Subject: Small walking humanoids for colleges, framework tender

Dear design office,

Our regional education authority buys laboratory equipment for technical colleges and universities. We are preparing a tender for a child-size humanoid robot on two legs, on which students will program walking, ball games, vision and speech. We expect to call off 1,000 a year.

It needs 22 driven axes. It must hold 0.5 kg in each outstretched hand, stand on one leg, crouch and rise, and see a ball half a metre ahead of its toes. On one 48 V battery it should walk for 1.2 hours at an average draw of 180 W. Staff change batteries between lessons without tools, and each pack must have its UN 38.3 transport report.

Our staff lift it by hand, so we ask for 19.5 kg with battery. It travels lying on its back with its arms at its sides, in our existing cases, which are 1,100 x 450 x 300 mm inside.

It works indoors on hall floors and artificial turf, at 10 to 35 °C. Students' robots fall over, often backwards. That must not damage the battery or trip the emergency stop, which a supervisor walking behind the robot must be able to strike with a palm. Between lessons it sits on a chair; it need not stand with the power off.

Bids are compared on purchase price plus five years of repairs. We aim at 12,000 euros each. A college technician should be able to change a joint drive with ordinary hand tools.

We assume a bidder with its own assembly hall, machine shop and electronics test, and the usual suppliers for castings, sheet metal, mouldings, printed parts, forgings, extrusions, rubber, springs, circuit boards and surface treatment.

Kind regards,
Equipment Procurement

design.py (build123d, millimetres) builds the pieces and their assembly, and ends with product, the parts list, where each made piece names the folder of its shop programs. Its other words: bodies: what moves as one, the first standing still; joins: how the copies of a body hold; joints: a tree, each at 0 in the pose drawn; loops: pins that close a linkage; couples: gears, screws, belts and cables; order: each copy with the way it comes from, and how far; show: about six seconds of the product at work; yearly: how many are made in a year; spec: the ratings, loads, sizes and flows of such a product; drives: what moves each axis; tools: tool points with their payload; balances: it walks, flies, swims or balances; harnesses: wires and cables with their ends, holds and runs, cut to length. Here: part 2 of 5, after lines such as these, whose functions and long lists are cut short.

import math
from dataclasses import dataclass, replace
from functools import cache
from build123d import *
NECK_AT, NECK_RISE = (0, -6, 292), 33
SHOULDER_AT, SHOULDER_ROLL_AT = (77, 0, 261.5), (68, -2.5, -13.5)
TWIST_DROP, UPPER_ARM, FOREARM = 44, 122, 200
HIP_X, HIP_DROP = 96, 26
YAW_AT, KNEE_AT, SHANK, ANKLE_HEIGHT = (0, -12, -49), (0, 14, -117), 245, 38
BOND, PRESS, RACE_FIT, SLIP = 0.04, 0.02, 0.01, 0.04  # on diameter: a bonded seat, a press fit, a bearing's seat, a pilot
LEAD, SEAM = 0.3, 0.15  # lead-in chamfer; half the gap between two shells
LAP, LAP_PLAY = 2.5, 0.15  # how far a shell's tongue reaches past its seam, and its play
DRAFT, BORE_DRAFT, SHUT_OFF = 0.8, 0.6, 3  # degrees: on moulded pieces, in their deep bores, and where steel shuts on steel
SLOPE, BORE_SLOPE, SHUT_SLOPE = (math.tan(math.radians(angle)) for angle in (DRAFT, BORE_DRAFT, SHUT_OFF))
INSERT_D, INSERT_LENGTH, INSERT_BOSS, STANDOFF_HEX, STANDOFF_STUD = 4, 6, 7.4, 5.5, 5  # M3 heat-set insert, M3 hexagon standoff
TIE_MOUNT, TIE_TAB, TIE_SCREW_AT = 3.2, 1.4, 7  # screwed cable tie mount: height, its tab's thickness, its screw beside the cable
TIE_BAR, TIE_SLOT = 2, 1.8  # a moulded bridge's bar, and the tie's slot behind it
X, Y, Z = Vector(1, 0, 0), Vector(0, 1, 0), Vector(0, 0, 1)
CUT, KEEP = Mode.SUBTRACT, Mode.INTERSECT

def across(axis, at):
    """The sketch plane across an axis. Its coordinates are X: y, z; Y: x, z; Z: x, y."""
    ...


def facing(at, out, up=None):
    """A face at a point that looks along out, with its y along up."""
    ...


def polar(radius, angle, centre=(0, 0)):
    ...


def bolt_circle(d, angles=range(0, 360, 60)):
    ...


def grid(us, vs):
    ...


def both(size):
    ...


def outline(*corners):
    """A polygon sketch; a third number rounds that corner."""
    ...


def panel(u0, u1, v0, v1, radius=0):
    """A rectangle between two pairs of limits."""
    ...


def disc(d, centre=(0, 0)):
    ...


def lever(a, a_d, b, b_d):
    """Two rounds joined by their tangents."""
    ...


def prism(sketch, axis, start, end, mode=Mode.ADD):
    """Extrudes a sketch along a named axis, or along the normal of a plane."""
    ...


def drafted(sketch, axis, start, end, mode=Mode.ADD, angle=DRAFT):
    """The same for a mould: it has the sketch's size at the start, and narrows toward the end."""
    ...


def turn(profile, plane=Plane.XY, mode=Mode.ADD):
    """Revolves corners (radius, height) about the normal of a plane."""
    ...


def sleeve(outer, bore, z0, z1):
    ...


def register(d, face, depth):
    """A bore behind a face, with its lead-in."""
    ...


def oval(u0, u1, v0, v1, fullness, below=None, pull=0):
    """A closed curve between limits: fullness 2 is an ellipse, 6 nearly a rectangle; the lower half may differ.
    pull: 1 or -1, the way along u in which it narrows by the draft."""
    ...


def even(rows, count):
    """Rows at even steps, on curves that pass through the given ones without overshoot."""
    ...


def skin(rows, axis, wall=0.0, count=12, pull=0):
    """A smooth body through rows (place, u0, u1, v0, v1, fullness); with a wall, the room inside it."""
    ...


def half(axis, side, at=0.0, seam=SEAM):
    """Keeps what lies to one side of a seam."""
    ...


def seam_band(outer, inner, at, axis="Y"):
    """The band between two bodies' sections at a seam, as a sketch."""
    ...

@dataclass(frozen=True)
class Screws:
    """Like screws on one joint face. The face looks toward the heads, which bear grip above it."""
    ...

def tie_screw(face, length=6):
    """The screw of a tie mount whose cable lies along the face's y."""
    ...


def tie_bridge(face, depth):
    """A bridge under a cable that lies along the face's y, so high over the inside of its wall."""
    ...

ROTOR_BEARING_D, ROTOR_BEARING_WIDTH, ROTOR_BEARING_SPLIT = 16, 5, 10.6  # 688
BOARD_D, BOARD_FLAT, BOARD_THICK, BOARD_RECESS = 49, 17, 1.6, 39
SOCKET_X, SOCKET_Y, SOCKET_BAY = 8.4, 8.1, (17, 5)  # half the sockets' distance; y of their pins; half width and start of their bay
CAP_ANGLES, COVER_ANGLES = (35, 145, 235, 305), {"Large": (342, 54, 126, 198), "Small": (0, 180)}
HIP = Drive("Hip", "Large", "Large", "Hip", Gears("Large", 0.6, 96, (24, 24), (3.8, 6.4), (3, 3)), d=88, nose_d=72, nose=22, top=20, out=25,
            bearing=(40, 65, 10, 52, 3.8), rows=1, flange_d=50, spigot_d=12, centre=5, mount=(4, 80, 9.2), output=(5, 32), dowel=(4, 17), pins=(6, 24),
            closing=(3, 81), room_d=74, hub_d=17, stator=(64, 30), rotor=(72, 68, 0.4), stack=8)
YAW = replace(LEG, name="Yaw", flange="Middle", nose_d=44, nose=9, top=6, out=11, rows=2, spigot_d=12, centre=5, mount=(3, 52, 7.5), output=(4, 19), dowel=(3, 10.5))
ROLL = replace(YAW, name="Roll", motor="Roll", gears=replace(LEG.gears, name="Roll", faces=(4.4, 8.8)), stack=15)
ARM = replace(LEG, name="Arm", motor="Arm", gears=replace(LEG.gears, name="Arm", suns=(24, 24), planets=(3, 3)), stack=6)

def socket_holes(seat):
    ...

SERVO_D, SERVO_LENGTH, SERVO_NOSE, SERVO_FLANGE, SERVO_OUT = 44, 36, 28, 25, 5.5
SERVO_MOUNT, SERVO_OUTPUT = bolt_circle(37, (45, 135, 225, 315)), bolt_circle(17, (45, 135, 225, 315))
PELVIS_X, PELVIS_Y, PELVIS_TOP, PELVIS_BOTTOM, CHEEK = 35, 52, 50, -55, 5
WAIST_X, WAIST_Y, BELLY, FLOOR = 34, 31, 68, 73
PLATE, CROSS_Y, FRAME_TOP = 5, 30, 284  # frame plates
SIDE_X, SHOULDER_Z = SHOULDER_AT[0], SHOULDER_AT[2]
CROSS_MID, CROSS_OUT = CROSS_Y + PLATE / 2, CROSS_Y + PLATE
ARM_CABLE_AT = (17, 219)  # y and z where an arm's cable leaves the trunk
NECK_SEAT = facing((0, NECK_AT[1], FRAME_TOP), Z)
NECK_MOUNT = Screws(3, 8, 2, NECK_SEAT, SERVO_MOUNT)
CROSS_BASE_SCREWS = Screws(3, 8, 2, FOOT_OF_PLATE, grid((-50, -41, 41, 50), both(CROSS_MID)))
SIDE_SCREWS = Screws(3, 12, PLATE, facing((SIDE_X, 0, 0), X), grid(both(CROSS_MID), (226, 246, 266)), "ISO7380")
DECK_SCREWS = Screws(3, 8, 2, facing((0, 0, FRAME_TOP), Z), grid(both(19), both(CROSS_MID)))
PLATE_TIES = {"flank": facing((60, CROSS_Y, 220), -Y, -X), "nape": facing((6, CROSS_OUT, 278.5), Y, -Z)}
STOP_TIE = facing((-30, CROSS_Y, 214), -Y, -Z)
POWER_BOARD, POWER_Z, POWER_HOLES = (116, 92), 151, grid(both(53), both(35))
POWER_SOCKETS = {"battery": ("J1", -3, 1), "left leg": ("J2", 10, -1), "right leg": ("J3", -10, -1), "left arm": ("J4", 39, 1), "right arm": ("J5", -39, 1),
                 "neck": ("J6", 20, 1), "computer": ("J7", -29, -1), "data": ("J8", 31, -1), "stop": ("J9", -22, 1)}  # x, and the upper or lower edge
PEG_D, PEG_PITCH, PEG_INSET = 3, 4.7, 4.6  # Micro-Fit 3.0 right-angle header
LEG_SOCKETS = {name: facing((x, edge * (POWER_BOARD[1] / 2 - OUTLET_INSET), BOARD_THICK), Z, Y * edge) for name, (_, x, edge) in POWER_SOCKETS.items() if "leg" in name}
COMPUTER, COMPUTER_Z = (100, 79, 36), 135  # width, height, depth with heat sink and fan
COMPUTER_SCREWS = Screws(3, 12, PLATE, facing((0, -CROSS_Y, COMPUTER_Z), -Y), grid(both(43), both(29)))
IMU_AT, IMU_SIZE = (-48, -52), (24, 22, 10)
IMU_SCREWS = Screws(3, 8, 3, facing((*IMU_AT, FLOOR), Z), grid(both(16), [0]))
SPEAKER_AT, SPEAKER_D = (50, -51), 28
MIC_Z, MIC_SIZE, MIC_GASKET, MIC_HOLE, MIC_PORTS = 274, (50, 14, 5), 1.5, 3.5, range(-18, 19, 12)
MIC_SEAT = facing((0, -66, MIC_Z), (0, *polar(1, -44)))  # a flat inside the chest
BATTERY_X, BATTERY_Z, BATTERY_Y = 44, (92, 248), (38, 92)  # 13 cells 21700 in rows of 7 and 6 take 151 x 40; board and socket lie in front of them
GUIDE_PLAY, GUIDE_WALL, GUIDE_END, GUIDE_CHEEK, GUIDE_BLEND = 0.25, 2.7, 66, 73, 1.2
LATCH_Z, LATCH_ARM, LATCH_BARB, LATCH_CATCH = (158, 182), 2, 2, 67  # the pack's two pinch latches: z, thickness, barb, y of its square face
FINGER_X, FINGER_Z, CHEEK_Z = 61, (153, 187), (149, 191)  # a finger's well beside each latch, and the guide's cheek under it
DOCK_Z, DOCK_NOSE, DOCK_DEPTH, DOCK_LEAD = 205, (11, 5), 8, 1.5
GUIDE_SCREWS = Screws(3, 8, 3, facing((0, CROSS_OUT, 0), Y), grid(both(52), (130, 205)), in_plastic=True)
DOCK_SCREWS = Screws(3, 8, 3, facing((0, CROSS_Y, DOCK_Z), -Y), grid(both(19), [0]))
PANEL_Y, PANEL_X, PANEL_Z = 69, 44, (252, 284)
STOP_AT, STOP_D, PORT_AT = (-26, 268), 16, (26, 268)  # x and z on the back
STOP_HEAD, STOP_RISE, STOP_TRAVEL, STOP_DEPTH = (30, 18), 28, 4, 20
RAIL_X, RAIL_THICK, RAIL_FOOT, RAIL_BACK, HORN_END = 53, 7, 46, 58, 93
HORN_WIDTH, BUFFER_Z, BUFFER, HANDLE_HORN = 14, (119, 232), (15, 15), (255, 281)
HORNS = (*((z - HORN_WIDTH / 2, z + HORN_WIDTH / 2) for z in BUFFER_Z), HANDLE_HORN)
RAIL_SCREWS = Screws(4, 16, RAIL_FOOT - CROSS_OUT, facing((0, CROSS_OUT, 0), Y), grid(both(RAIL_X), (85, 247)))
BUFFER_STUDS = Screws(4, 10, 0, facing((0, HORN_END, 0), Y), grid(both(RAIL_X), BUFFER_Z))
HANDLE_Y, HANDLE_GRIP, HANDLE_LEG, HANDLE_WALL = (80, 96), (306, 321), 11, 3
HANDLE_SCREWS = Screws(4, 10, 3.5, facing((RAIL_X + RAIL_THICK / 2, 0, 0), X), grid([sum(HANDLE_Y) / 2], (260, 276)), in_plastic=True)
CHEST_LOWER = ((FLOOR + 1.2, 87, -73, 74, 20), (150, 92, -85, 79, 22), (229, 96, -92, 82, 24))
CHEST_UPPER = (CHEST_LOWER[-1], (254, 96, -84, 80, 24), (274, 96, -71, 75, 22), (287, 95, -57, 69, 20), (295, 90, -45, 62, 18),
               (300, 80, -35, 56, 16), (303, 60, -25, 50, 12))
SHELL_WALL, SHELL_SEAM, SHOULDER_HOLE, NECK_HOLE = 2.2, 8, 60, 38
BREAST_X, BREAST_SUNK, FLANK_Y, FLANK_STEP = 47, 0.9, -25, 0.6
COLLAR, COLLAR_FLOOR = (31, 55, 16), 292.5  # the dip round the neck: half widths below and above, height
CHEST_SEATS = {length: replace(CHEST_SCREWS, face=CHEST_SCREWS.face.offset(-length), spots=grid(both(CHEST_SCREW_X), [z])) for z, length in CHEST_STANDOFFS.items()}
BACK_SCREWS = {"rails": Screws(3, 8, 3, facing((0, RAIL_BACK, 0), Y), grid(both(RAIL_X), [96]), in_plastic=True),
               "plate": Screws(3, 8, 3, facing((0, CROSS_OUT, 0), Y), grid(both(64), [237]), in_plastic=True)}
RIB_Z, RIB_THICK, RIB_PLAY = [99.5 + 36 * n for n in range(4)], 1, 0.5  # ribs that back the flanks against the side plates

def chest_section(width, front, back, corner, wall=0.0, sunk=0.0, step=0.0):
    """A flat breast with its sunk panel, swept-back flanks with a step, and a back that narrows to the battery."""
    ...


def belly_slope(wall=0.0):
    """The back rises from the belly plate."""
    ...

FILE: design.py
def make_rear_plate():
    with BuildPart() as plate:
        right = [(58, FLOOR), (58, 212, 10), (SIDE_X, 219), (SIDE_X, 276), (69, FRAME_TOP)]
        prism(outline(*right, *[(-c[0], *c[1:]) for c in right[::-1]]), "Y", CROSS_Y, CROSS_OUT)
        for window in (panel(-40, 40, 88, 188, 8), panel(-42, 42, 222, 273, 8), panel(-13, 13, DOCK_Z - 7, DOCK_Z + 7, 4.5)):
            prism(window, "Y", CROSS_Y, CROSS_OUT, CUT)
        for screws in (SIDE_SCREWS, replace(SIDE_SCREWS, face=facing((-SIDE_X, 0, 0), -X)), CROSS_BASE_SCREWS, DECK_SCREWS,
                       GUIDE_SCREWS, DOCK_SCREWS, RAIL_SCREWS, BACK_SCREWS["plate"], tie_screw(STOP_TIE)):
            screws.tap()
        for screw in map(tie_screw, PLATE_TIES.values()):
            screw.tap()
            opposite(screw).tap()
    return plate.part


def make_neck_deck():
    with BuildPart() as deck:
        prism(panel(-24, 24, -37, 37, 4), "Z", FRAME_TOP, FRAME_TOP + PLATE)
        register(SERVO_NOSE, NECK_SEAT, PLATE)
        NECK_MOUNT.clear(3)
        DECK_SCREWS.clear(3)
    return deck.part


def level(z, side):
    """A level of the chest (side -1) or the back (1); for draft it falls away from the seam."""
    return Plane(Pos(0, SHELL_SEAM, z) * Rot(-side * DRAFT, 0, 0) * Pos(0, -SHELL_SEAM, 0))


@cache
def torso(side, wall=0.0):
    """The trunk's outer body, or with a wall the room inside it."""
    low, high = CHEST_UPPER[0][0], CHEST_UPPER[-1][0]
    upper = [(z - wall * ((z - low) / (high - low)) ** 2, *sizes) for z, *sizes in CHEST_UPPER]
    floor, (narrow, wide, depth) = level(COLLAR_FLOOR - wall, side), COLLAR
    with BuildPart() as body:
        for rows, sunk in ((even(CHEST_LOWER, 4), BREAST_SUNK), (even(upper, 10), 0)):
            loft([level(z, side) * chest_section(*sizes, wall, sunk, FLANK_STEP) for z, *sizes in rows])
        right = [(narrow + wall / 4, 0, 8 + wall), (wide + wall / 4, depth)]
        prism(outline(*right, *[(-c[0], *c[1:]) for c in right[::-1]]), facing(floor.origin, floor.y_dir, floor.z_dir), -100, 100, CUT)
        if side > 0:
            prism(belly_slope(wall), "X", -100, 100, CUT)
            loft([across("Y", y - wall) * panel(*both(PANEL_X + grown), PANEL_Z[0] - grown, PANEL_Z[1] + grown, 8)  # service panel
                  for y, grown in ((PANEL_Y, wall), (100, wall + 1.5))], mode=CUT)
    return body.part


def flank_openings():
    prism(disc(4, (-22, 82)), "X", 82, 100)
    prism(lever((-8, 81), 3.5, (0, 81), 3.5), "X", 82, 100)


def limb_openings(side, mode=Mode.ADD):
    """For the shoulders and the neck; the back's also passes the neck's cables."""
    if side < 0:
        shoulder, neck = lever((0, SHOULDER_Z), SHOULDER_HOLE, (20, SHOULDER_Z), SHOULDER_HOLE + 2.2), lever(NECK_AT[:2], NECK_HOLE, (0, 14), NECK_HOLE + 2.2)
    else:
        shoulder, neck = disc(SHOULDER_HOLE, (0, SHOULDER_Z)), outline((-NECK_HOLE / 2 - 1, 0), (NECK_HOLE / 2 + 1, 0), (16, 49, 6), (-16, 49, 6))
    prism(shoulder, "X", -130, 130, mode)
    prism(neck, "Z", 280, 340, mode)


def flank_ribs(side):
    """Drafted toward the seam, where a lead-in takes them over the side plates. A palm's 200 N moves a flank 0.6."""
    x, seam, depth = SIDE_X + PLATE + RIB_PLAY, SHELL_SEAM + side * 2 * SEAM, 85
    grown = depth * math.tan(math.radians(0.55))
    for s, z in grid((1, -1), RIB_Z):
        loft([across("Y", seam + side * y) * panel(s * (x + out), s * 100, z - thick, z + thick)
              for y, out, thick in ((0, 1.5, RIB_THICK / 2 - 0.02), (2, 0, RIB_THICK / 2), (2 + depth, -grown, RIB_THICK / 2 + grown))], ruled=True)


def make_chest_shell():
    with BuildPart() as bosses:
        prism(panel(*both(MIC_SIZE[0] / 2 + 1), MIC_Z - 6, MIC_Z + 6), "Y", -90, -55)
        prism(panel(-30, 30, -30, 30), MIC_SEAT, 0, 20, CUT)
        flank_ribs(-1)
        for seats in CHEST_SEATS.values():
            seats.cones(INSERT_BOSS, 0, -20)
        add(torso(-1, SHELL_WALL / 2), mode=KEEP)
    with BuildPart() as openings:
        flank_openings()
    with BuildPart() as shell:
        add(torso(-1))
        add(torso(-1, SHELL_WALL), mode=CUT)
        half("Y", -1, SHELL_SEAM)
        add(bosses.part)
        prism(seam_band(torso(-1, 1), torso(-1, SHELL_WALL + LAP_PLAY), SHELL_SEAM), "Y", SHELL_SEAM - LAP - 2 * SEAM, SHELL_SEAM, CUT)
        limb_openings(-1, CUT)
        for seats in CHEST_SEATS.values():
            seats.insert_holes(8.5)
        prism(lever((-9, MIC_Z), 2.4, (9, MIC_Z), 2.4), "Y", -90, -55, CUT)  # the gasket is this slot's floor, with the two inner microphones' ports
        for x in both(max(MIC_PORTS)):  # a pinhole for each outer microphone
            prism(disc(1, (x, MIC_Z)), "Y", -90, -55, CUT)
        add(openings.part, mode=CUT)
    return shell.part


def battery_outline(grown=0.0):
    return panel(*both(BATTERY_X + grown), BATTERY_Z[0] - grown, BATTERY_Z[1] + grown, 6 + grown)


def latch_window(side, mode=Mode.ADD):
    window = panel(LATCH_CATCH - 9, LATCH_CATCH + 0.3, LATCH_Z[0] - 1, LATCH_Z[1] + 1)
    prism(window, "X", side * BATTERY_X, side * (BATTERY_X + 4), mode)


def make_back_shell():
    with BuildPart() as wells:
        for screws in BACK_SCREWS.values():
            screws.cones(10, 0, 50)
        flank_ribs(1)
        add(torso(1, SHELL_WALL / 2), mode=KEEP)
    with BuildPart() as vent:
        loft([across("Y", y) * lever((-4, 0), width, (4, 0), width) for y, width in ((16, 4.2), (64, 2.8))])
    with BuildPart() as shell:
        add(torso(1))
        add(torso(1, SHELL_WALL), mode=CUT)
        half("Y", 1, SHELL_SEAM)
        # The tongue lies between the chest's rebate and the ends of its ribs
        prism(seam_band(torso(1, 1 + LAP_PLAY), torso(1, SHELL_WALL - 0.03), SHELL_SEAM), "Y", SHELL_SEAM - LAP, SHELL_SEAM + SEAM)
        limb_openings(1, CUT)
        add(wells.part)
        for screws in BACK_SCREWS.values():
            screws.wells(60)
        prism(battery_outline(1), "Y", 60, 100, CUT)
        prism(panel(*both(FINGER_X), *FINGER_Z, 8), "Y", 60, 100, CUT)
        for x, (low, high) in grid(both(RAIL_X), HORNS):
            prism(panel(x - RAIL_THICK / 2 - 0.5, x + RAIL_THICK / 2 + 0.5, low - 0.5, high + 0.5, 0.6), "Y", 62, 100, CUT)
        prism(lever((0, ARM_CABLE_AT[1]), 11, ARM_CABLE_AT, 10), "X", -100, 100, CUT)
        add([Pos(x, 0, z) * vent.part for x, z in grid(both(80), range(122, 195, 9))], mode=CUT)
        prism(disc(STOP_D + 0.3, STOP_AT), "Y", 60, 100, CUT)
        prism(disc(STOP_D + 0.3, PORT_AT), "Y", 60, 100, CUT)
    return shell.part


def make_back_rail():  # drawn on the left
    """It bridges the battery guide's ears, and leads a fall or the handle's pull to the frame's corners."""
    foot, (low, middle, top), r = RAIL_FOOT, HORNS, 4.2
    with BuildPart() as rail:
        prism(outline((CROSS_OUT, 78), (foot, 78, 2), (foot, 90.5, 1.6), (RAIL_BACK, 90.5, 1),
                      (RAIL_BACK, low[0], r), (HORN_END, low[0]), (HORN_END, low[1]), (RAIL_BACK, low[1], r),
                      (foot + 7, middle[0], r), (HORN_END, middle[0]), (HORN_END, middle[1]), (foot, middle[1], r),
                      (foot, top[0], r), (HORN_END, top[0], 2), (HORN_END, top[1], 2), (CROSS_OUT, top[1]),
                      (CROSS_OUT, 224), (foot, 214, r), (foot, 121, r), (CROSS_OUT, 110)), HANDLE_SCREWS.face, -RAIL_THICK, 0)
        prism(panel(47, 80, top[0] + 6, top[1] - 6, 6), HANDLE_SCREWS.face, -RAIL_THICK, 0, CUT)
        RAIL_SCREWS.clear()
        for screws in (BUFFER_STUDS, HANDLE_SCREWS, BACK_SCREWS["rails"]):
            screws.tap()
    return rail.part


def make_buffer():
    (d, height), stud = BUFFER, BUFFER_STUDS
    with BuildPart() as buffer:
        turn([(0, -stud.length), (stud.d / 2, -stud.length), (stud.d / 2, 0), (d / 2, 0), (d / 2, height, 2), (0, height)])
    return buffer.part


def handle_channel(side, mode=Mode.ADD):
    """Each leg is a channel, with its screws on the floor."""
    floor, reach = HANDLE_SCREWS.face.origin.X + HANDLE_SCREWS.grip, 40
    front, back = (y + way * (HANDLE_WALL - reach * SLOPE) for y, way in zip(HANDLE_Y, (1, -1)))
    drafted(panel(front, back, HANDLE_HORN[0] - 1, HANDLE_HORN[1] + 1, 3), "X", side * (floor + reach), side * floor, mode)


def make_handle():
    """For a hand or a tether's sling. The bow is an I beam; three times the robot's weight strains it to 40 MPa."""
    inner, foot, (under, over), middle = HANDLE_SCREWS.face.origin.X, HANDLE_HORN[0] - 3.5, HANDLE_GRIP, sum(HANDLE_Y) / 2
    outside = [(inner + HANDLE_LEG, foot, 2), (inner + HANDLE_LEG, 290, 20), (45, over, 16)]
    inside = [(37, under, 10), (inner, HANDLE_HORN[1] + 3, 4), (inner, foot, 1.5)]
    bow = outline(*inside, *outside, *[(-c[0], *c[1:]) for c in (*inside, *outside)[::-1]])
    with BuildSketch() as pocket:
        offset(bow, -HANDLE_WALL)
        add(panel(-100, 100, foot, HANDLE_HORN[1] + 4), mode=CUT)
    with BuildPart() as handle:
        for y in HANDLE_Y:
            drafted(bow, "Y", middle, y)
        fillet([edge for face in handle.faces().filter_by(Axis.Y) for edge in face.edges()], 1.2)
        for y, way in zip(HANDLE_Y, (-1, 1)):
            drafted(pocket.sketch, "Y", y, middle + way * HANDLE_WALL / 2, CUT)
        for side, screws in ((1, HANDLE_SCREWS), (-1, opposite(HANDLE_SCREWS))):
            handle_channel(side, CUT)
            screws.clear()
    return handle.part


def guide_wall(mode=Mode.ADD):
    drafted(battery_outline(GUIDE_PLAY + GUIDE_WALL), "Y", CROSS_OUT, GUIDE_CHEEK, mode, BORE_DRAFT)


def under_cheek(x):
    """The underside of a cheek's flange, which thins toward its rim."""
    return x, GUIDE_CHEEK - 2.2 + (x - BATTERY_X) * SLOPE


def make_battery_guide():
    """The pack's latches catch in a window in each cheek; the flange behind it is the floor of a finger's well."""
    (low, high), (z0, z1), root, rim = BATTERY_Z, CHEEK_Z, BATTERY_X + 2, FINGER_X + 2
    with BuildPart() as guide:
        guide_wall()
        for x, z in GUIDE_SCREWS.spots[:2]:
            drafted(lever((x, z), 11, (-x, z), 11), "Y", CROSS_OUT, CROSS_OUT + GUIDE_SCREWS.grip)
        drafted(battery_outline(GUIDE_PLAY + (GUIDE_CHEEK - BATTERY_Y[0]) * BORE_SLOPE), "Y", GUIDE_CHEEK, BATTERY_Y[0], CUT, BORE_DRAFT)
        chamfer(guide.faces().sort_by(Axis.Y)[-1].inner_wires()[0].edges(), 1)
        roots = guide.edges().filter_by_position(Axis.Y, BATTERY_Y[0] - 0.1, BATTERY_Y[0] + 0.1)  # of the floor and the four lugs
        fillet(roots.filter_by_position(Axis.X, *both(BATTERY_X + GUIDE_PLAY + GUIDE_WALL)), GUIDE_BLEND)
        for z, way in ((z0, -1), (z1, 1)):
            prism(outline((GUIDE_CHEEK + 1, z), (GUIDE_END, z + 3 * way), (GUIDE_END, z + 100 * way), (GUIDE_CHEEK + 1, z + 100 * way)), "X", -60, 60, CUT)
        prism(panel(-38, 38, low + 6, high - 6, 6), "Y", CROSS_OUT, GUIDE_END, CUT)
        for side in (1, -1):
            flange = (under_cheek(root), under_cheek(rim), (rim, GUIDE_CHEEK), (root, GUIDE_CHEEK))
            prism(outline(*[(side * u, v) for u, v in flange]), "Z", z0, z1)
            latch_window(side, CUT)
        GUIDE_SCREWS.clear()
    return guide.part


def dock_nose(grown=0.0):
    return panel(*both(DOCK_NOSE[0] + grown), *both(DOCK_NOSE[1] + grown), 3)


def make_battery():
    """Its latches ride in on their ramps and lock on square faces, 1.5 deep. Pinched 4 on their ribbed ends, with 6 N, they clear by 0.3."""
    (front, back), x, inner = BATTERY_Y, BATTERY_X, BATTERY_X - LATCH_ARM
    mouth = facing((0, front, DOCK_Z), Y)
    with BuildPart() as pack:
        prism(battery_outline(), "Y", front, back)
        chamfer(pack.edges().group_by(Axis.Y)[-1], 3)
        chamfer(pack.edges().group_by(Axis.Y)[0], GUIDE_BLEND)
        prism(dock_nose(0.1), mouth, 0, DOCK_DEPTH, CUT)
        chamfer(pack.faces().sort_by(Axis.Y)[0].inner_wires()[0].edges(), DOCK_LEAD)
        room = ((x, front + 3), (inner - 2, front + 3), (inner - 6, back - 6), (inner - 6, back), (x, back))
        latch = ((inner - 1.5, front + 2), (x, front + 2), (x, LATCH_CATCH - 8), (x + LATCH_BARB, LATCH_CATCH - 1), (x + LATCH_BARB, LATCH_CATCH),
                 (x, LATCH_CATCH), (x, back - 2), (inner, back - 2), (inner, front + 3, 1), (inner - 1.5, front + 3))
        for side in (1, -1):
            prism(outline(*[(side * u, v) for u, v in room]), "Z", LATCH_Z[0] - 1, LATCH_Z[1] + 1, CUT)
            prism(outline(*[(side * u, *rest) for u, *rest in latch]), "Z", *LATCH_Z)
            for y in range(back - 12, back, 3):
                prism(disc(1.4, (side * x, y)), "Z", *LATCH_Z)
    return pack.part


def make_battery_dock():
    """Its nose floats 1.5 each way in its flange; the guide and the screws put the pack 1.2 off at most."""
    with BuildPart() as dock:
        prism(dock_nose(), DOCK_SCREWS.face, CROSS_Y - BATTERY_Y[0] - DOCK_DEPTH, 6)
        chamfer(dock.edges().group_by(Axis.Y)[-1], DOCK_LEAD)
        prism(panel(-24, 24, -7, 7, 3), DOCK_SCREWS.face, 0, DOCK_SCREWS.grip)
        DOCK_SCREWS.clear()
    return dock.part


def make_computer():
    width, height, depth = COMPUTER
    face = COMPUTER_SCREWS.face
    with BuildPart() as computer:
        COMPUTER_SCREWS.rounds(7, -5, 0)
        prism(panel(*both(width / 2), *both(height / 2), 3), face, -17, -5)  # carrier with its sockets
        prism(panel(-32, 32, -24, 24), face, -21, -17)
        prism(Sketch([panel(-32, 32, v - 0.6, v + 0.6).face() for v in range(-20, 21, 5)]), face, -28, -21)  # fins
        prism(panel(-20, 20, -20, 20, 3), face, -depth, -28)  # fan
        turn(sleeve(37, 16, -depth, -30), face, CUT)
        COMPUTER_SCREWS.tap()
    return computer.part


def make_power_board():
    with BuildPart() as board:
        prism(panel(*both(POWER_BOARD[0] / 2), *both(POWER_BOARD[1] / 2)), "Z", 0, BOARD_THICK)
        for spot in POWER_HOLES:
            prism(disc(3.2, spot), "Z", 0, BOARD_THICK, CUT)
        for name, (_, x, edge) in POWER_SOCKETS.items():
            for peg in {"arm": both(PEG_PITCH / 2), "neck": both(PEG_PITCH / 2), "computer": (0,)}.get(name.split()[-1], ()):
                prism(disc(PEG_D, (x + peg, edge * (POWER_BOARD[1] / 2 - PEG_INSET))), "Z", 0, BOARD_THICK, CUT)
        for seat in LEG_SOCKETS.values():
            socket_holes(seat)
    return board.part


def make_inertial_unit():
    width, depth, height = IMU_SIZE
    with BuildPart() as unit:
        prism(panel(-20, 20, *both(depth / 2), 3), IMU_SCREWS.face, 0, IMU_SCREWS.grip)
        prism(panel(*both(width / 2), *both(depth / 2)), IMU_SCREWS.face, 0, height)
        IMU_SCREWS.clear()
    return unit.part


def make_speaker():
    with BuildPart() as speaker:
        turn([(0, 1.5), (SPEAKER_D / 2 - 2, 0.5), (SPEAKER_D / 2 - 2, 0), (SPEAKER_D / 2, 0), (SPEAKER_D / 2, 2.2), (8, 3), (8, 5), (0, 5)])
    return speaker.part


def make_microphone_array():
    width, height, depth = MIC_SIZE
    with BuildPart() as array:
        prism(panel(*both(width / 2), *both(height / 2), 2), "Z", 0, depth)
        for x in MIC_PORTS:
            prism(disc(2, (x, 0)), "Z", depth - 1, depth, CUT)
    return array.part


def make_microphone_gasket():
    """Closed-cell foam, adhesive on both sides: it seals each microphone to its own port, and keeps the array off the shell."""
    width, height, _ = MIC_SIZE
    with BuildPart() as gasket:
        prism(panel(*both(width / 2), *both(height / 2), 2), "Z", 0, MIC_GASKET)
        for x in MIC_PORTS:
            prism(disc(MIC_HOLE, (x, 0)), "Z", 0, MIC_GASKET, CUT)
    return gasket.part


def make_tie_mount():  # the cable lies along y
    with BuildPart() as mount:
        prism(panel(-4, TIE_SCREW_AT + 3.5, -4.5, 4.5, 1), "Z", 0, TIE_TAB)
        prism(panel(-2, 2, -4.5, 4.5), "Z", 0, TIE_MOUNT)
        prism(panel(-4, 4, -2, 2), "Z", 0.7, TIE_MOUNT - 1, CUT)
        tie_screw(Plane.XY).clear()
    return mount.part


def make_stop_button():
    with BuildPart() as button:
        turn([(0, -STOP_TRAVEL), (6.1, -STOP_TRAVEL), (6.1, 4), (10, 4, 1), (10, 0), (STOP_D / 2, 0), (STOP_D / 2, -STOP_DEPTH), (0, -STOP_DEPTH)])
    return button.part


def make_stop_mushroom():
    d, height = STOP_HEAD
    with BuildPart() as head:
        turn([(0, STOP_RISE), (d / 2, STOP_RISE, 6), (d / 2, STOP_RISE - height, 1), (6, STOP_RISE - height), (6, 0), (0, 0)])
    return head.part


def make_service_socket():
    """A 16 mm barrel with its bezel and cap, as it stands in the panel."""
    r = STOP_D / 2
    with BuildPart() as socket:
        turn([(0, 3), (r - 2, 3), (r - 2, 1.5), (r + 1, 1.5), (r + 1.5, 0), (r, 0), (r, -STOP_DEPTH), (0, -STOP_DEPTH)])
    return socket.part


def make_panel_nut():
    with BuildPart() as nut:
        prism(outline(*bolt_circle(22)), "Z", 0, 3)
        prism(disc(STOP_D), "Z", 0, 3, CUT)
    return nut.part


# ================================================================ neck (origin on the yaw joint) and head (on the pitch axis)
BARREL_D, BARREL_X, FORK_X, BRIDGE = 50, 23, 30, (25.6, 33)
NECK_OUTPUT = facing((0, 0, FRAME_TOP + SERVO_OUT - NECK_AT[2]), Z)
NOD_SEAT = facing((BARREL_X - PLATE, 0, NECK_RISE), X, Y)
NOD_OUTPUT = facing((BARREL_X + 0.5, 0, 0), X)
NECK_COUPLING = Screws(3, 12, 6, NECK_OUTPUT, SERVO_OUTPUT)
NOD_MOUNT, NOD_COUPLING = Screws(3, 8, 2, NOD_SEAT, SERVO_MOUNT), Screws(3, 8, 2.3, NOD_OUTPUT, SERVO_OUTPUT)
NECK_LUG = facing((-18, 33, 40), X, Y)  # the neck's cable is tied to it
FORK_CAP_D, FORK_CAP_THICK, FORK_CAP_HOLE, FORK_CAP_PLAY = 30, 1, 4, 0.4
NECK_PIN_D, NECK_PIN_LENGTH, PULLER = 8, 10, 4

# Head rows: y, x0, x1, z0, z1, fullness above and below
HEAD = ((-66.9, -3, 3, 97, 101, 2.3, 2.3), (-66.75, -12, 12, 90.5, 107.5, 2.4, 2.4),
        (-66, -26, 26, 80, 118, 2.6, 2.6), (-61.5, -49, 49, 63, 135, 2.9, 2.9), (-52, -63, 63, 49, 144, 2.9, 2.7),
        (-35, -75, 75, 33, 150, 2.5, 2.2), (-18, -80.7, 80.7, 26.4, 151.4, 2.25, 2.1), (-6, -82, 82, 25, 152.3, 2.25, 2.1), (6, -80.5, 80.5, 26.2, 151.3, 2.2, 2.1),
        (22, -75, 75, 29, 149, 2.2, 2.1), (46, -56, 56, 44, 137, 2.2, 2.1), (60, -32, 32, 65, 118, 2.1, 2.1), (65, -4, 4, 88, 94, 2, 2))
# The jaw blends the head into its fork: z, x0, x1, y0, y1, fullness
JAW = ((22, -33.5, 33.5, -24.5, 12.5, 3.6), (28, -37.5, 37.5, -25, 13, 3.1), (35, -46, 46, -30, 18, 2.7), (48, -53, 53, -36, 24, 2.4))
HEAD_SEAM, FACE_THICK, HEAD_WALL, HEAD_TONGUE = HEAD[7][0], 1.8, 3.4, (1.2, 2.2)
FACE, FACE_Y, FACE_FLARE = (-59, 59, 63, 146, 3.8), -48, 0.7  # the face shield's outline at this y; its edge flares, to stand square to the skin
WINDOW_Z, WINDOW_X, WINDOW_HEIGHT, WINDOW_Y = 118, 45, 21, -53
WINDOW_THICK, WINDOW_LAP = 1.5, 1.1
LENSES = ((-47, 8), (-12, 8), (11, 13), (47, 8))  # x and diameter
GATE_FLAT = 0.4  # on an ear cap's rim, so that the gate's stub clears the shell
EAR_AT, EAR_D, EAR_X, EAR_DEPTH = (HEAD_SEAM, 89), 50, 75.6, 3.4  # each side of the head is a flat; the ring on it hides the ear cap's seam
RING_D, RING_BORE, RING_THICK = 52, 47, 2
CAMERA_BACK, CAMERA_FRONT = -25, -51  # far enough forward for its lenses to see past the slot's rim
HEAD_PLATE_Y, CAMERA_PAD_Z = -22, 109  # the head plate's front, and where the camera's two pads begin on it
BUTTRESS_X, BUTTRESS_TOP = (15, 23), 68  # two buttresses on the fork back the head plate
HEAD_PLATE_SCREWS = Screws(4, 12, PLATE, facing((0, HEAD_PLATE_Y + PLATE, 0), -Y), grid(both(sum(BUTTRESS_X) / 2), (40, 63)))
CAMERA_SCREWS = Screws(3, 12, HEAD_PLATE_Y + PLATE - CAMERA_BACK, facing((0, CAMERA_BACK, WINDOW_Z), Y), grid(both(36), [0]))
BROW_STANDOFF, BROW_SCREWS = 15, Screws(3, 12, PLATE, facing((0, HEAD_PLATE_Y, 0), Y), grid(both(30), [52]))
BROW_SEATS = replace(BROW_SCREWS, face=BROW_SCREWS.face.offset(-BROW_STANDOFF))
NAPE_STANDOFF, NAPE_SEATS = 40, Screws(3, 8, 3, facing((0, HEAD_PLATE_Y + PLATE, 0), Y), grid(both(40), [92]))
HEAD_TIE = facing((33, HEAD_PLATE_Y + PLATE, 80), Y)  # the camera's lead is tied here
NAPE_SCREWS = replace(NAPE_SEATS, face=NAPE_SEATS.face.offset(NAPE_STANDOFF), in_plastic=True)


def make_neck_barrel():
    foot = NECK_OUTPUT.origin.Z
    side, (x, y, z) = lever((0, NECK_RISE), BARREL_D, (0, 2), 32), NECK_LUG.origin
    with BuildSketch() as lug:
        add([side, panel(0, y + 5, z - 7.5, z + 7.5, 3)])
        fillet([v for v in lug.vertices() if 20 < v.X < 26 and abs(abs(v.Y - z) - 7.5) < 0.01], 3.2)
        for hole in both(3.5):
            add(disc(3.4, (y, z + hole)), mode=CUT)
    with BuildPart() as barrel:
        prism(side, "X", -BARREL_X, BARREL_X)
        prism(lug.sketch, "X", -BARREL_X, x)
        prism(panel(-30, 30, -30, 1), "X", -BARREL_X, BARREL_X, CUT)
        prism(disc(30), "Z", foot, 1)
        prism(disc(SERVO_D + 0.5), NOD_SEAT, -50, 0, CUT)
        register(SERVO_NOSE, NOD_SEAT, PLATE)
        prism(panel(-18, -7, NECK_RISE - 13, NECK_RISE + 13, 3.2), "Y", 10, 30, CUT)  # way to the sockets
        NOD_MOUNT.clear(3)
        NECK_COUPLING.clear(60)  # through the top, for the key
    return barrel.part


def barrel_plug_profile():
    rim, seat = (SERVO_D + 0.5 - SLIP) / 2, (ROTOR_BEARING_D - RACE_FIT) / 2
    return [(rim - LEAD, PLATE), (rim, PLATE - LEAD), (rim, 0)], [(seat, PLATE), (seat, 0)]


def make_barrel_plug():  # carries the fork's second bearing, shut in between actuator and fork
    outside, inside = barrel_plug_profile()
    with BuildPart() as plug:
        turn(outside + inside[::-1])
    return plug.part


def neck_pin_profile():
    r = (NECK_PIN_D - BOND) / 2
    return [(r - LEAD, NECK_PIN_LENGTH), (r, NECK_PIN_LENGTH - LEAD), (r, 0)], [(PULLER / 2, NECK_PIN_LENGTH), (PULLER / 2, 0)]


def make_neck_pin():  # slid in with a medium retaining compound; tapped M4, so that a screw draws it and the head comes off
    outside, inside = neck_pin_profile()
    with BuildPart() as pin:
        turn(outside + inside[::-1])
    return pin.part


def make_head_fork():
    r, seat = BARREL_D / 2, HEAD_PLATE_Y + PLATE
    with BuildPart() as fork:
        prism(disc(BARREL_D), "X", -FORK_X, FORK_X)
        prism(panel(-r, r, 0, BRIDGE[1]), "X", -FORK_X, FORK_X)
        prism(panel(-30, 30, -30, BRIDGE[0]), "X", *both(NOD_OUTPUT.origin.X), CUT)
        for side in (1, -1):
            prism(disc(FORK_CAP_D), "X", side * (FORK_X - FORK_CAP_THICK), side * FORK_X, CUT)
            prism(outline((seat, BRIDGE[1]), (seat, BUTTRESS_TOP), (seat + 11, BUTTRESS_TOP), (seat + 24, BRIDGE[1] + 7), (seat + 24, BRIDGE[1])),
                  "X", side * BUTTRESS_X[0], side * BUTTRESS_X[1])
        prism(disc(NECK_PIN_D), "X", -FORK_X, 0, CUT)
        NOD_COUPLING.clear(5)
        HEAD_PLATE_SCREWS.tap()
    return fork.part


def make_fork_cap():
    """On adhesive film; a hook in its hole lifts it off the screws."""
    with BuildPart() as cap:
        turn(sleeve(FORK_CAP_D - FORK_CAP_PLAY, FORK_CAP_HOLE, 0, FORK_CAP_THICK))
    return cap.part


def make_head_plate():
    with BuildPart() as plate:
        right = [(22, BRIDGE[1]), (50, 62, 10), (44, 127, 6)]
        prism(outline(*right, *[(-c[0], *c[1:]) for c in right[::-1]]), "Y", CAMERA_BACK, HEAD_PLATE_Y + PLATE)
        prism(outline((-9, 48, 8), (9, 48, 8), (9, 70, 10), (30, 96, 10), (24, 140), (-24, 140), (-30, 96, 10), (-9, 70, 10)), "Y", CAMERA_BACK, HEAD_PLATE_Y + PLATE, CUT)
        prism(panel(-60, 60, BRIDGE[1], CAMERA_PAD_Z), "Y", CAMERA_BACK, HEAD_PLATE_Y, CUT)
        HEAD_PLATE_SCREWS.clear()
        NAPE_SEATS.tap()
        tie_screw(HEAD_TIE).tap()
        CAMERA_SCREWS.clear()
        BROW_SCREWS.clear()
    return plate.part

@cache
def skull(wall=0.0):
    """The head's outer body; with a wall, the same form that much smaller all round."""
    def shrunk(value, low, high):
        return low + wall + (value - low) * (1 - 2 * wall / (high - low))
    x0, x1, z0, z1 = HEAD[7][1:5]
    limits = ((HEAD[0][0], HEAD[-1][0]), (x0, x1), (x0, x1), (z0, z1), (z0, z1))
    return skin(tuple((*(shrunk(v, *limit) for v, limit in zip(row, limits)), *row[5:]) for row in HEAD), "Y", count=18)


@cache
def head_body(wall=0.0):
    x = EAR_X - wall
    flat = ((x - 50 * SLOPE, HEAD_SEAM - 50), (x, HEAD_SEAM), (x - 50 * SLOPE, HEAD_SEAM + 50), (100, HEAD_SEAM + 50), (100, HEAD_SEAM - 50))
    with BuildPart() as body:
        add([skull(wall), skin(JAW, "Z", wall, 6)])
        for side in (1, -1):
            prism(outline(*[(side * u, v) for u, v in flat]), "Z", 40, 140, CUT)
    return body.part


def face_cone(inset, mode=Mode.ADD):
    """What lies inside the face shield's edge."""
    x0, x1, z0, z1, fullness = FACE
    insets = {y: inset + (y - FACE_Y) * FACE_FLARE for y in (-70, -28)}
    loft([across("Y", y) * oval(x0 + d, x1 - d, z0 + d, z1 - d, fullness) for y, d in insets.items()], mode=mode)


def window_outline(grown=0.0):
    return lever((-WINDOW_X, WINDOW_Z), WINDOW_HEIGHT + 2 * grown, (WINDOW_X, WINDOW_Z), WINDOW_HEIGHT + 2 * grown)


def ear_seat(side):
    return facing((side * EAR_X, *EAR_AT), X * side)


def ear_bores(mode=Mode.ADD):
    prism(disc(EAR_D + 0.1, EAR_AT), "X", -120, 120, mode)


def head_half(side, wall):
    """The front (-1) or the rear (1) of the head, notched at the seam for the neck and the ears."""
    add(head_body())
    add(head_body(wall), mode=CUT)
    half("Y", side, HEAD_SEAM)
    play, reach = (LAP_PLAY, LAP + 2 * SEAM) if side < 0 else (0, LAP)  # the rear's tongue lies in a groove of the front
    band = seam_band(head_body(HEAD_TONGUE[0] - play), head_body(HEAD_TONGUE[1] + play), HEAD_SEAM)
    prism(band, "Y", HEAD_SEAM - reach, HEAD_SEAM + SEAM, CUT if side < 0 else Mode.ADD)
    x, y = FORK_X + 0.3, side * (BARREL_D / 2 + 0.3)
    prism(outline((-x - 0.5, HEAD_SEAM), (x + 0.5, HEAD_SEAM), (x, y), (-x, y)), "Z", 20, 50, CUT)
    ear_bores(CUT)


def make_head_front_shell():
    with BuildPart() as bosses:
        BROW_SEATS.cones(INSERT_BOSS, 0, -25)
        add(skull(2.6), mode=KEEP)
    with BuildPart() as recess:
        face_cone(0)
        add(skull(FACE_THICK + 0.1), mode=CUT)
    with BuildPart() as shell:
        head_half(-1, HEAD_WALL)
        add(recess.part, mode=CUT)
        face_cone(4, CUT)
        drafted(window_outline(3), "Y", -70, -30, CUT)
        add(bosses.part)
        BROW_SEATS.insert_holes(11.5)
    return shell.part


def make_head_rear_shell():
    with BuildPart() as wells:
        NAPE_SCREWS.cones(10, 0, 45)
        add(skull(1), mode=KEEP)
    with BuildPart() as shell:
        head_half(1, 2.4)
        add(wells.part)
        NAPE_SCREWS.wells(45)
        prism(outline((-8.5, 10), (8.5, 10), (8, 42, 5), (-8, 42, 5)), "Z", 20, 55, CUT)  # camera cable
    return shell.part


def make_ear_cap():
    """Flush with the head's flat; its raised middle centres the ring."""
    r, middle = EAR_D / 2, RING_BORE / 2 - 0.2
    with BuildPart() as cap:
        turn([(0, 0.8), (middle, 0.8), (middle, 0), (r - EAR_DEPTH * SLOPE, 0), (r, -EAR_DEPTH), (r - 1.8, -EAR_DEPTH), (r - 2.4, -1.2, 1), (0, -1.2)])
        drafted(panel(-r - 2, GATE_FLAT - r, -8, 8), "Z", 0, -EAR_DEPTH, CUT)
    return cap.part


def camera_slot(mode=Mode.ADD):
    drafted(window_outline(0.3), "Y", -72, WINDOW_Y, mode)


def make_face_shield():
    with BuildPart() as bezel:  # the rim stands a little proud of the face
        drafted(window_outline(2.5), "Y", -72, WINDOW_Y)
        add(Pos(0, -0.8, 0) * skull(), mode=KEEP)
    with BuildPart() as shield:
        add(skull())
        face_cone(0.3, KEEP)
        add(skull(FACE_THICK), mode=CUT)
        add(bezel.part)
        camera_slot(CUT)
        drafted(window_outline(1.6), "Y", -38, WINDOW_Y, CUT)
    return shield.part


def make_camera_window():
    with BuildPart() as pane:
        prism(window_outline(WINDOW_LAP), "Y", WINDOW_Y, WINDOW_Y + WINDOW_THICK)
    return pane.part


def make_stereo_camera():
    with BuildPart() as camera:
        prism(window_outline(1), "Y", CAMERA_FRONT, CAMERA_BACK)
        for x, d in LENSES:
            prism(disc(d, (x, WINDOW_Z)), "Y", CAMERA_FRONT, CAMERA_FRONT + 1.5, CUT)
        CAMERA_SCREWS.tap()
    return camera.part


def make_camera_lens():
    with BuildPart() as lens:
        turn([(0, 0), (3, 0), (3, 0.7), (1.5, 1.3), (0, 1.4)])
    return lens.part


def trim_ring_profile():
    return ([(RING_D / 2 - 0.6, RING_THICK), (RING_D / 2, RING_THICK - 0.6), (RING_D / 2, 0)], [(RING_BORE / 2, RING_THICK), (RING_BORE / 2, 0)])


def make_trim_ring():
    outside, inside = trim_ring_profile()
    with BuildPart() as ring:
        turn(outside + inside[::-1])
    return ring.part


# ================================================================ shoulder and hip joints
# A block on the pitch output carries the roll drive; a yoke on the roll output holds the next drive by its flange.
COVER_D, RING_PLATE_D, YOKE_D, YOKE_THICK, YOKE_X = 63, 62, 44, 8, 19
COVER_FLOOR, BRIDGE_RISE = 2.6, 8  # a barrel cover's floor, and its tie bridge over the drive's back
SHOULDER_FRONT, HIP_FRONT = -31, -32.5  # the roll drives' output faces, in their yokes

SHOULDER_OUTPUT = facing((ARM.out, 0, 0), X)
SHOULDER_ROLL_SEAT = facing(Vector(SHOULDER_ROLL_AT) + Y * (SHOULDER_FRONT + ARM.out), -Y, -X)
SHOULDER_ROLL_OUTPUT, TWIST_OUTPUT = facing((0, SHOULDER_FRONT, 0), -Y), facing((0, 0, -TWIST_DROP), Z)
SHOULDER_COUPLING, SHOULDER_ROLL_MOUNT = ARM.coupling(SHOULDER_OUTPUT, 4), ARM.mounting(SHOULDER_ROLL_SEAT, 2)
SHOULDER_ROLL_COUPLING, TWIST_COUPLING = ARM.coupling(SHOULDER_ROLL_OUTPUT, 4), ARM.coupling(TWIST_OUTPUT, 4)
SHOULDER_NECK, SHOULDER_WEB = 33, (31, 39)

HIP_OUTPUT = facing((PELVIS_X + HIP.out - HIP_X, 0, 0), X)
HIP_ROLL_SEAT = facing((0, HIP_FRONT + ROLL.out, -HIP_DROP), -Y)
HIP_PLATE, YAW_SUNK = 10, 5.5  # the block's plate round the roll drive; the yaw drive's seat under the thigh's top
HIP_ROLL_OUTPUT, YAW_OUTPUT = facing((0, HIP_FRONT, 0), -Y), facing(YAW_AT, Z).offset(YAW.out - YAW_SUNK)
HIP_COUPLING, HIP_ROLL_MOUNT = HIP.coupling(HIP_OUTPUT, 3), ROLL.mounting(HIP_ROLL_SEAT, 6)
HIP_ROLL_COUPLING, YAW_COUPLING = ROLL.coupling(HIP_ROLL_OUTPUT, 4), YAW.coupling(YAW_OUTPUT, 4)
HIP_WEB, HIP_ROOT = (HIP_OUTPUT.origin.X, HIP_OUTPUT.origin.X + 7), (-38, 8)  # x of the web, and z where the plate joins it
SHOULDER_BRIDGE = facing(SHOULDER_ROLL_SEAT.from_local_coords((0, -8, ARM.end - BRIDGE_RISE)), Y, (1, 0, -1))
HIP_BRIDGE = facing(HIP_ROLL_SEAT.from_local_coords((-3, -3, ROLL.end - BRIDGE_RISE)), Y, (-1, 0, -1))
SKID_X, SKID_THICK, SKID_RISE = 11.5, 3, 13  # the robot sits on two skids of each hip cover, with the cable sunk between them
SKID_ENDS = ((-20, -15, 9), (-7, -6, 0))  # start of foot and of crest, end of crest: the inner one slopes off, to pass under the belly plate
SHOULDER_POST, HIP_POST = facing((39, 38, -18), -Z), facing((-SOCKET_X, 36.5, 19), Y)  # ties just ahead of the incoming plugs
COVER_FACE, RING_SEAT = -43.5, 1  # a yoke cover's face, and the depth of its trim ring
SHOULDER_HEEL, HIP_HEEL = (7, 13), (2, 2)  # the chamfer on a yoke's outer corner
SHOULDER_HEEL_X = 15  # half the shoulder yoke's width there
COVER_PEG = 6  # locates a cover
POST_FOOT = 27.5  # y from which the shoulder's post stands, clear of the plug that passes under it
YOKE_BACK = 21.4  # from the next drive's axis to the flat on the back of a yoke's foot
# The rear cuff is screwed to that flat, and two more screws draw the yoke's cover against it
CUFF_WALL, CUFF_RIM, CUFF_DECK, CUFF_SCREW_X, CUFF_SCREW_Z = 2.1, -33.3, 1.5, 23.4, -38.7

# Yoke cover rows: z, half width, front, back, corner radius
SHOULDER_CUFF = ((-44, 32, -36.5, 32, 25), (-35, 33, -41.5, 32, 20), (-27, 33.6, COVER_FACE, 32, 15), (-10, 35, COVER_FACE, 32, 6), (0, 35, COVER_FACE, 32, 4))
HIP_CUFF = ((-49, 38.5, -50.5, 26.5, 36), (-37, 35.2, -45.5, 23.2, 26.5), (-27, 32.3, COVER_FACE, 21, 17), (-10, 29, COVER_FACE, 20, 3.5), (0, 29, COVER_FACE, 20, 1.6))


@dataclass(frozen=True)
class Cuff:
    rows: tuple
    front: float  # the yoke's face on its roll drive
    rise: float  # of the cheeks between face and cuff
    seam: float
    foot: float  # y of the next drive's axis
    cored: float  # depth of the holes in the cover's screw bosses

    screws = property(lambda c: Screws(3, 8, 2.5, facing((0, c.seam, 0), Y), grid(both(CUFF_SCREW_X), [CUFF_SCREW_Z]), in_plastic=True))
    anchor = property(lambda c: Screws(3, 6, 2, facing((0, c.foot + YOKE_BACK, 0), Y), [(0, CUFF_SCREW_Z)], in_plastic=True))


CUFFS = {"Shoulder": Cuff(SHOULDER_CUFF, SHOULDER_FRONT, 10, -3, 0, 29), "Hip": Cuff(HIP_CUFF, HIP_FRONT, 4, YAW_AT[1], YAW_AT[1], 26.5)}


def make_shoulder_block():
    x, _, z = SHOULDER_ROLL_AT
    front = SHOULDER_ROLL_SEAT.origin.Y
    with BuildPart() as block:
        prism(disc(SHOULDER_NECK), "X", ARM.out, SHOULDER_WEB[0])
        prism(outline((front - PLATE, -17), (17, -17, 6), (17, 17, 6), (-17, 17, 6), (-17, 3), (front - PLATE, 3)), "X", *SHOULDER_WEB)
        prism(disc(RING_PLATE_D), SHOULDER_ROLL_SEAT, 0, PLATE)
        prism(outline((SHOULDER_WEB[0], -17), polar(RING_PLATE_D / 2, 219, (x, z)), polar(RING_PLATE_D / 2, 122, (x, z)), (SHOULDER_WEB[0], 3)), "Y", front - PLATE, front)
        register(ARM.nose_d, SHOULDER_ROLL_SEAT, PLATE)
        SHOULDER_ROLL_MOUNT.clear(3)
        SHOULDER_COUPLING.clear(40)
        ARM.locate(SHOULDER_OUTPUT)
    return block.part


def collar_profile():
    """Outside and inside, each from the skirt's rim to the block's web."""
    bore, rim, top = SHOULDER_NECK / 2 + 0.05, 12, SHOULDER_WEB[0]
    return ([(28.1, rim), (27.95, 20.5, 2), (bore + 1.5, top)],
            [(26.15, rim), (26, 19.6, 1.5), (bore + 3, 27, 1), (bore + 1.6, 27, 0.8), (bore + 1.5, 20), (bore + 0.12, 20), (bore, top)])


def make_shoulder_collar():
    outside, inside = collar_profile()
    with BuildPart() as collar:
        turn(outside + inside[::-1])
    return collar.part


def barrel_screws(k, seat):
    return Screws(2, 5, 1.8, facing(seat.offset(k.end).origin, -seat.z_dir, seat.y_dir), bolt_circle(k.closing[1], COVER_ANGLES[k.size]), in_plastic=True)


def barrel(k, seat, inset=0.0, mode=Mode.ADD):
    """The outside of a roll drive's cover."""
    r, back = COVER_D / 2 - inset, k.end - COVER_FLOOR + inset
    turn([(0, -0.3), (r, -0.3), (r + back * BORE_SLOPE, back, 4 - inset), (0, back)], seat, mode)


def barrel_cover(k, seat, bridge):
    """Hollows it to a cup, which is screwed to the drive's cap."""
    bore = k.d / 2 + 0.25
    turn([(0, 0), (bore - k.end * BORE_SLOPE, 0), (bore, k.end, 0.3), (0, k.end)], seat, CUT)
    barrel_screws(k, seat).wells(3)
    tie_bridge(bridge, BRIDGE_RISE)


def web_gap(seat, x, y, half_width, mode=Mode.ADD):
    """A cover is open toward its block's web, up to x and y."""
    z, flare = seat.origin.Z, half_width + 70 * SHUT_SLOPE
    web = outline((y, z - half_width), (y, z + half_width), (y - 70, z + flare), (y - 70, z - flare))
    prism(web, "X", x - 80, x, mode)


def post_slot(mode=Mode.ADD):
    x, y, z = SHOULDER_POST.origin
    drafted(panel(y - 4, y + 3, z + TIE_BAR, z + TIE_BAR + TIE_SLOT), "X", x - 3, x + 3, mode)


def shoulder_gap(mode=Mode.ADD):
    web_gap(SHOULDER_ROLL_SEAT, SHOULDER_ROLL_AT[0] - 12, POST_FOOT, SOCKET_BAY[0], mode)


def make_shoulder_cover():
    (x, y, z), floor = SHOULDER_POST.origin, SHOULDER_BRIDGE.origin.Y - BRIDGE_RISE + 1
    with BuildPart() as cover:
        barrel(ARM, SHOULDER_ROLL_SEAT)
        barrel_cover(ARM, SHOULDER_ROLL_SEAT, SHOULDER_BRIDGE)
        drafted(panel(x, x + 27, z + 1.4, z + 4.4, 1), "Y", floor, y - 4.5)  # the post and its arm
        drafted(panel(x - 2, x + 2, z, z + 2 * TIE_BAR + TIE_SLOT, 1), "Y", POST_FOOT, y + 5.5, angle=BORE_DRAFT)
        post_slot(CUT)
        shoulder_gap(CUT)
    return cover.part


def yoke(front, foot, heel, heel_x=YOKE_X):
    """An angle: its upright on the roll output, its foot over the next drive."""
    y, z, outer = foot.origin.Y, foot.origin.Z, front - YOKE_THICK
    for shape in (lever((0, 0), YOKE_D, (0, z + 18), 2 * heel_x), panel(*both(heel_x), z, 0)):
        prism(shape, "Y", outer, front)
    for shape in (lever((0, y), YOKE_D, (0, front + 10), 2 * heel_x), panel(*both(heel_x), front, y)):
        prism(shape, "Z", z, z + YOKE_THICK)
    prism(outline((outer, 30), (outer, z + heel[1]), (outer + heel[0], z), (y + YOKE_BACK, z), (y + YOKE_BACK, 30)), "X", -YOKE_X, YOKE_X, KEEP)
    prism(disc(COVER_PEG), "Y", outer, front, CUT)


def make_shoulder_yoke():
    with BuildPart() as piece:
        yoke(SHOULDER_FRONT, TWIST_OUTPUT, SHOULDER_HEEL, SHOULDER_HEEL_X)
        for screws in (SHOULDER_ROLL_COUPLING, TWIST_COUPLING):
            screws.clear(4)
            ARM.locate(screws.face)
        CUFFS["Shoulder"].anchor.tap()
    return piece.part


@cache
def cuff_body(c, side, wall=0.0):
    """The body of a yoke's cover (side -1), which closes in a half round, or of its rear cuff (1); with a wall, the room inside it."""
    start, flat = c.seam - side * (1 + wall), c.rows[0][1] - c.rows[0][4]

    def flank(width, front, back, corner):
        end, r = (front + wall, corner) if side < 0 else (back - wall, width - flat)
        return (width - wall, start), (width - wall - abs(end - start) * SLOPE, end, max(r - wall, 0.8))

    with BuildPart() as body:
        for rows in (even(c.rows[:3], 6), even(c.rows[2:], 4))[:1 + (side < 0)]:
            loft([across("Z", z) * outline(*flank(*sizes), *[(-x, *rest) for x, *rest in flank(*sizes)[::-1]]) for z, *sizes in rows])
        if side < 0:
            rim = flank(*c.rows[-1][1:])
            revolve(outline((0, start), *rim, (0, rim[1][1])), axis=Axis((0, 0, 0), -Y), revolution_arc=180)
    return body.part


def cuff_profile(c, side):
    """A half as seen from the side, in y and z."""
    seam, low, reach = c.seam + side * SEAM, c.rows[0][0] + 0.05, 80
    if side > 0:
        return outline((seam, low), (seam, CUFF_RIM), (seam + reach, CUFF_RIM - reach * BORE_SLOPE), (seam + reach, low + reach * BORE_SLOPE))
    cheek = c.front + 14
    return outline((seam, low), (seam, CUFF_RIM), (cheek, CUFF_RIM + (seam - cheek) * SHUT_SLOPE), (c.front, CUFF_RIM + c.rise, 3), (c.front, reach),
                   (seam - reach, reach), (seam - reach, low + reach * BORE_SLOPE))


def cuff_bosses(screws, side, length):
    """Screw bosses hang from the deck; the outer two key the halves on the flanks of the yoke's foot."""
    r, y = CUFF_SCREW_X - YOKE_X - 0.1, screws.face.origin.Y
    for x, z in screws.spots:
        boss = outline((x - r, z - r, r - 0.1), (x + r, z - r, r - 0.1), (x + r, CUFF_RIM - 0.6), (x - r, CUFF_RIM - 0.6))
        drafted(boss, "Y", y + side * length, y, angle=BORE_DRAFT)


def make_yoke_cover(c):
    """The ringed face of a yoke, and the front of the cuff round its foot."""
    face, back, seam = facing((0, COVER_FACE, 0), -Y), COVER_FACE - c.front + YOKE_THICK, c.seam - SEAM
    with BuildPart() as inside:
        top, root = CUFF_RIM - 0.2, 45 * BORE_SLOPE
        deck = outline((seam, top), (seam - 45, top + root), (seam - 45, top - CUFF_DECK - root), (seam, top - CUFF_DECK))
        for side in (1, -1):
            prism(deck, "X", side * CUFF_SCREW_X, side * 50)
        cuff_bosses(c.screws, -1, 40)
        add(cuff_body(c, -1, CUFF_WALL / 2), mode=KEEP)
    with BuildPart() as cover:
        add(cuff_body(c, -1))
        add(cuff_body(c, -1, CUFF_WALL), mode=CUT)
        prism(cuff_profile(c, -1), "X", -50, 50, KEEP)
        add(inside.part)
        c.screws.insert_holes(c.cored)
        turn(sleeve(RING_D + 0.4, RING_BORE - 0.4, -RING_SEAT, 3), face, CUT)
        turn([(16.1, back), (17.4, back), (17.5, -1.5), (16, -1.5)], face)  # bears on the yoke
        turn([(1.4, -1.5), (COVER_PEG / 2 - 0.1, -1.5), (COVER_PEG / 2 - 0.2, back - 3), (1.5, back - 3)], face)
    return cover.part


def make_rear_cuff(c):
    deck, seam = CUFF_RIM - CUFF_DECK - 0.2, c.seam + SEAM
    with BuildPart() as room:
        add(cuff_body(c, 1, CUFF_WALL))
        prism(outline((seam - 60, deck + 60 * BORE_SLOPE), (seam + 60, deck - 60 * BORE_SLOPE), (seam + 60, 9), (seam - 60, 9)), "X", -50, 50, CUT)
    with BuildPart() as inside:
        cuff_bosses(c.screws, 1, 34)
        cuff_bosses(c.anchor, 1, 18)
        add(cuff_body(c, 1, CUFF_WALL / 2), mode=KEEP)
    with BuildPart() as cuff:
        add(cuff_body(c, 1))
        prism(cuff_profile(c, 1), "X", -50, 50, KEEP)
        add(room.part, mode=CUT)
        add(inside.part)
        for screws in (c.screws, c.anchor):
            screws.wells(36)
    return cuff.part


def make_hip_block():
    seat, centre, (low, high) = HIP_ROLL_SEAT.origin.Y, (0, -HIP_DROP), HIP_ROOT
    front = seat - HIP_PLATE
    with BuildPart() as block:
        prism(outline((front, low), (24, low, 20), (24, 24, 23), (seat, 24, 12), (seat, high), (front, high)), "X", *HIP_WEB)
        prism(disc(RING_PLATE_D), HIP_ROLL_SEAT, 0, HIP_PLATE)
        prism(outline((HIP_WEB[0], low), polar(RING_PLATE_D / 2, 234, centre), polar(RING_PLATE_D / 2, 84, centre), (HIP_WEB[1], high), (HIP_WEB[0], high)), "Y", front, seat)
        register(ROLL.nose_d, HIP_ROLL_SEAT, HIP_PLATE)
        HIP_ROLL_MOUNT.clear(4)
        HIP_COUPLING.clear(4)
        HIP.locate(HIP_OUTPUT)
    return block.part


def hip_gap(mode=Mode.ADD):
    web_gap(HIP_ROLL_SEAT, -15, 25, 14, mode)


def hip_bay(mode=Mode.ADD):
    """The opening at the sockets."""
    drafted(panel(*both(SOCKET_BAY[0] + 0.6), 11.4, 40, 2), HIP_ROLL_SEAT, ROLL.end - 4, ROLL.board + 0.5, mode, SHUT_OFF)


def under_lug(z):
    """The front of the hip cover's tie lug, which thins toward its tip."""
    return HIP_POST.origin.Y - 5.2 + (z - HIP_POST.origin.Z) * SHUT_SLOPE, z
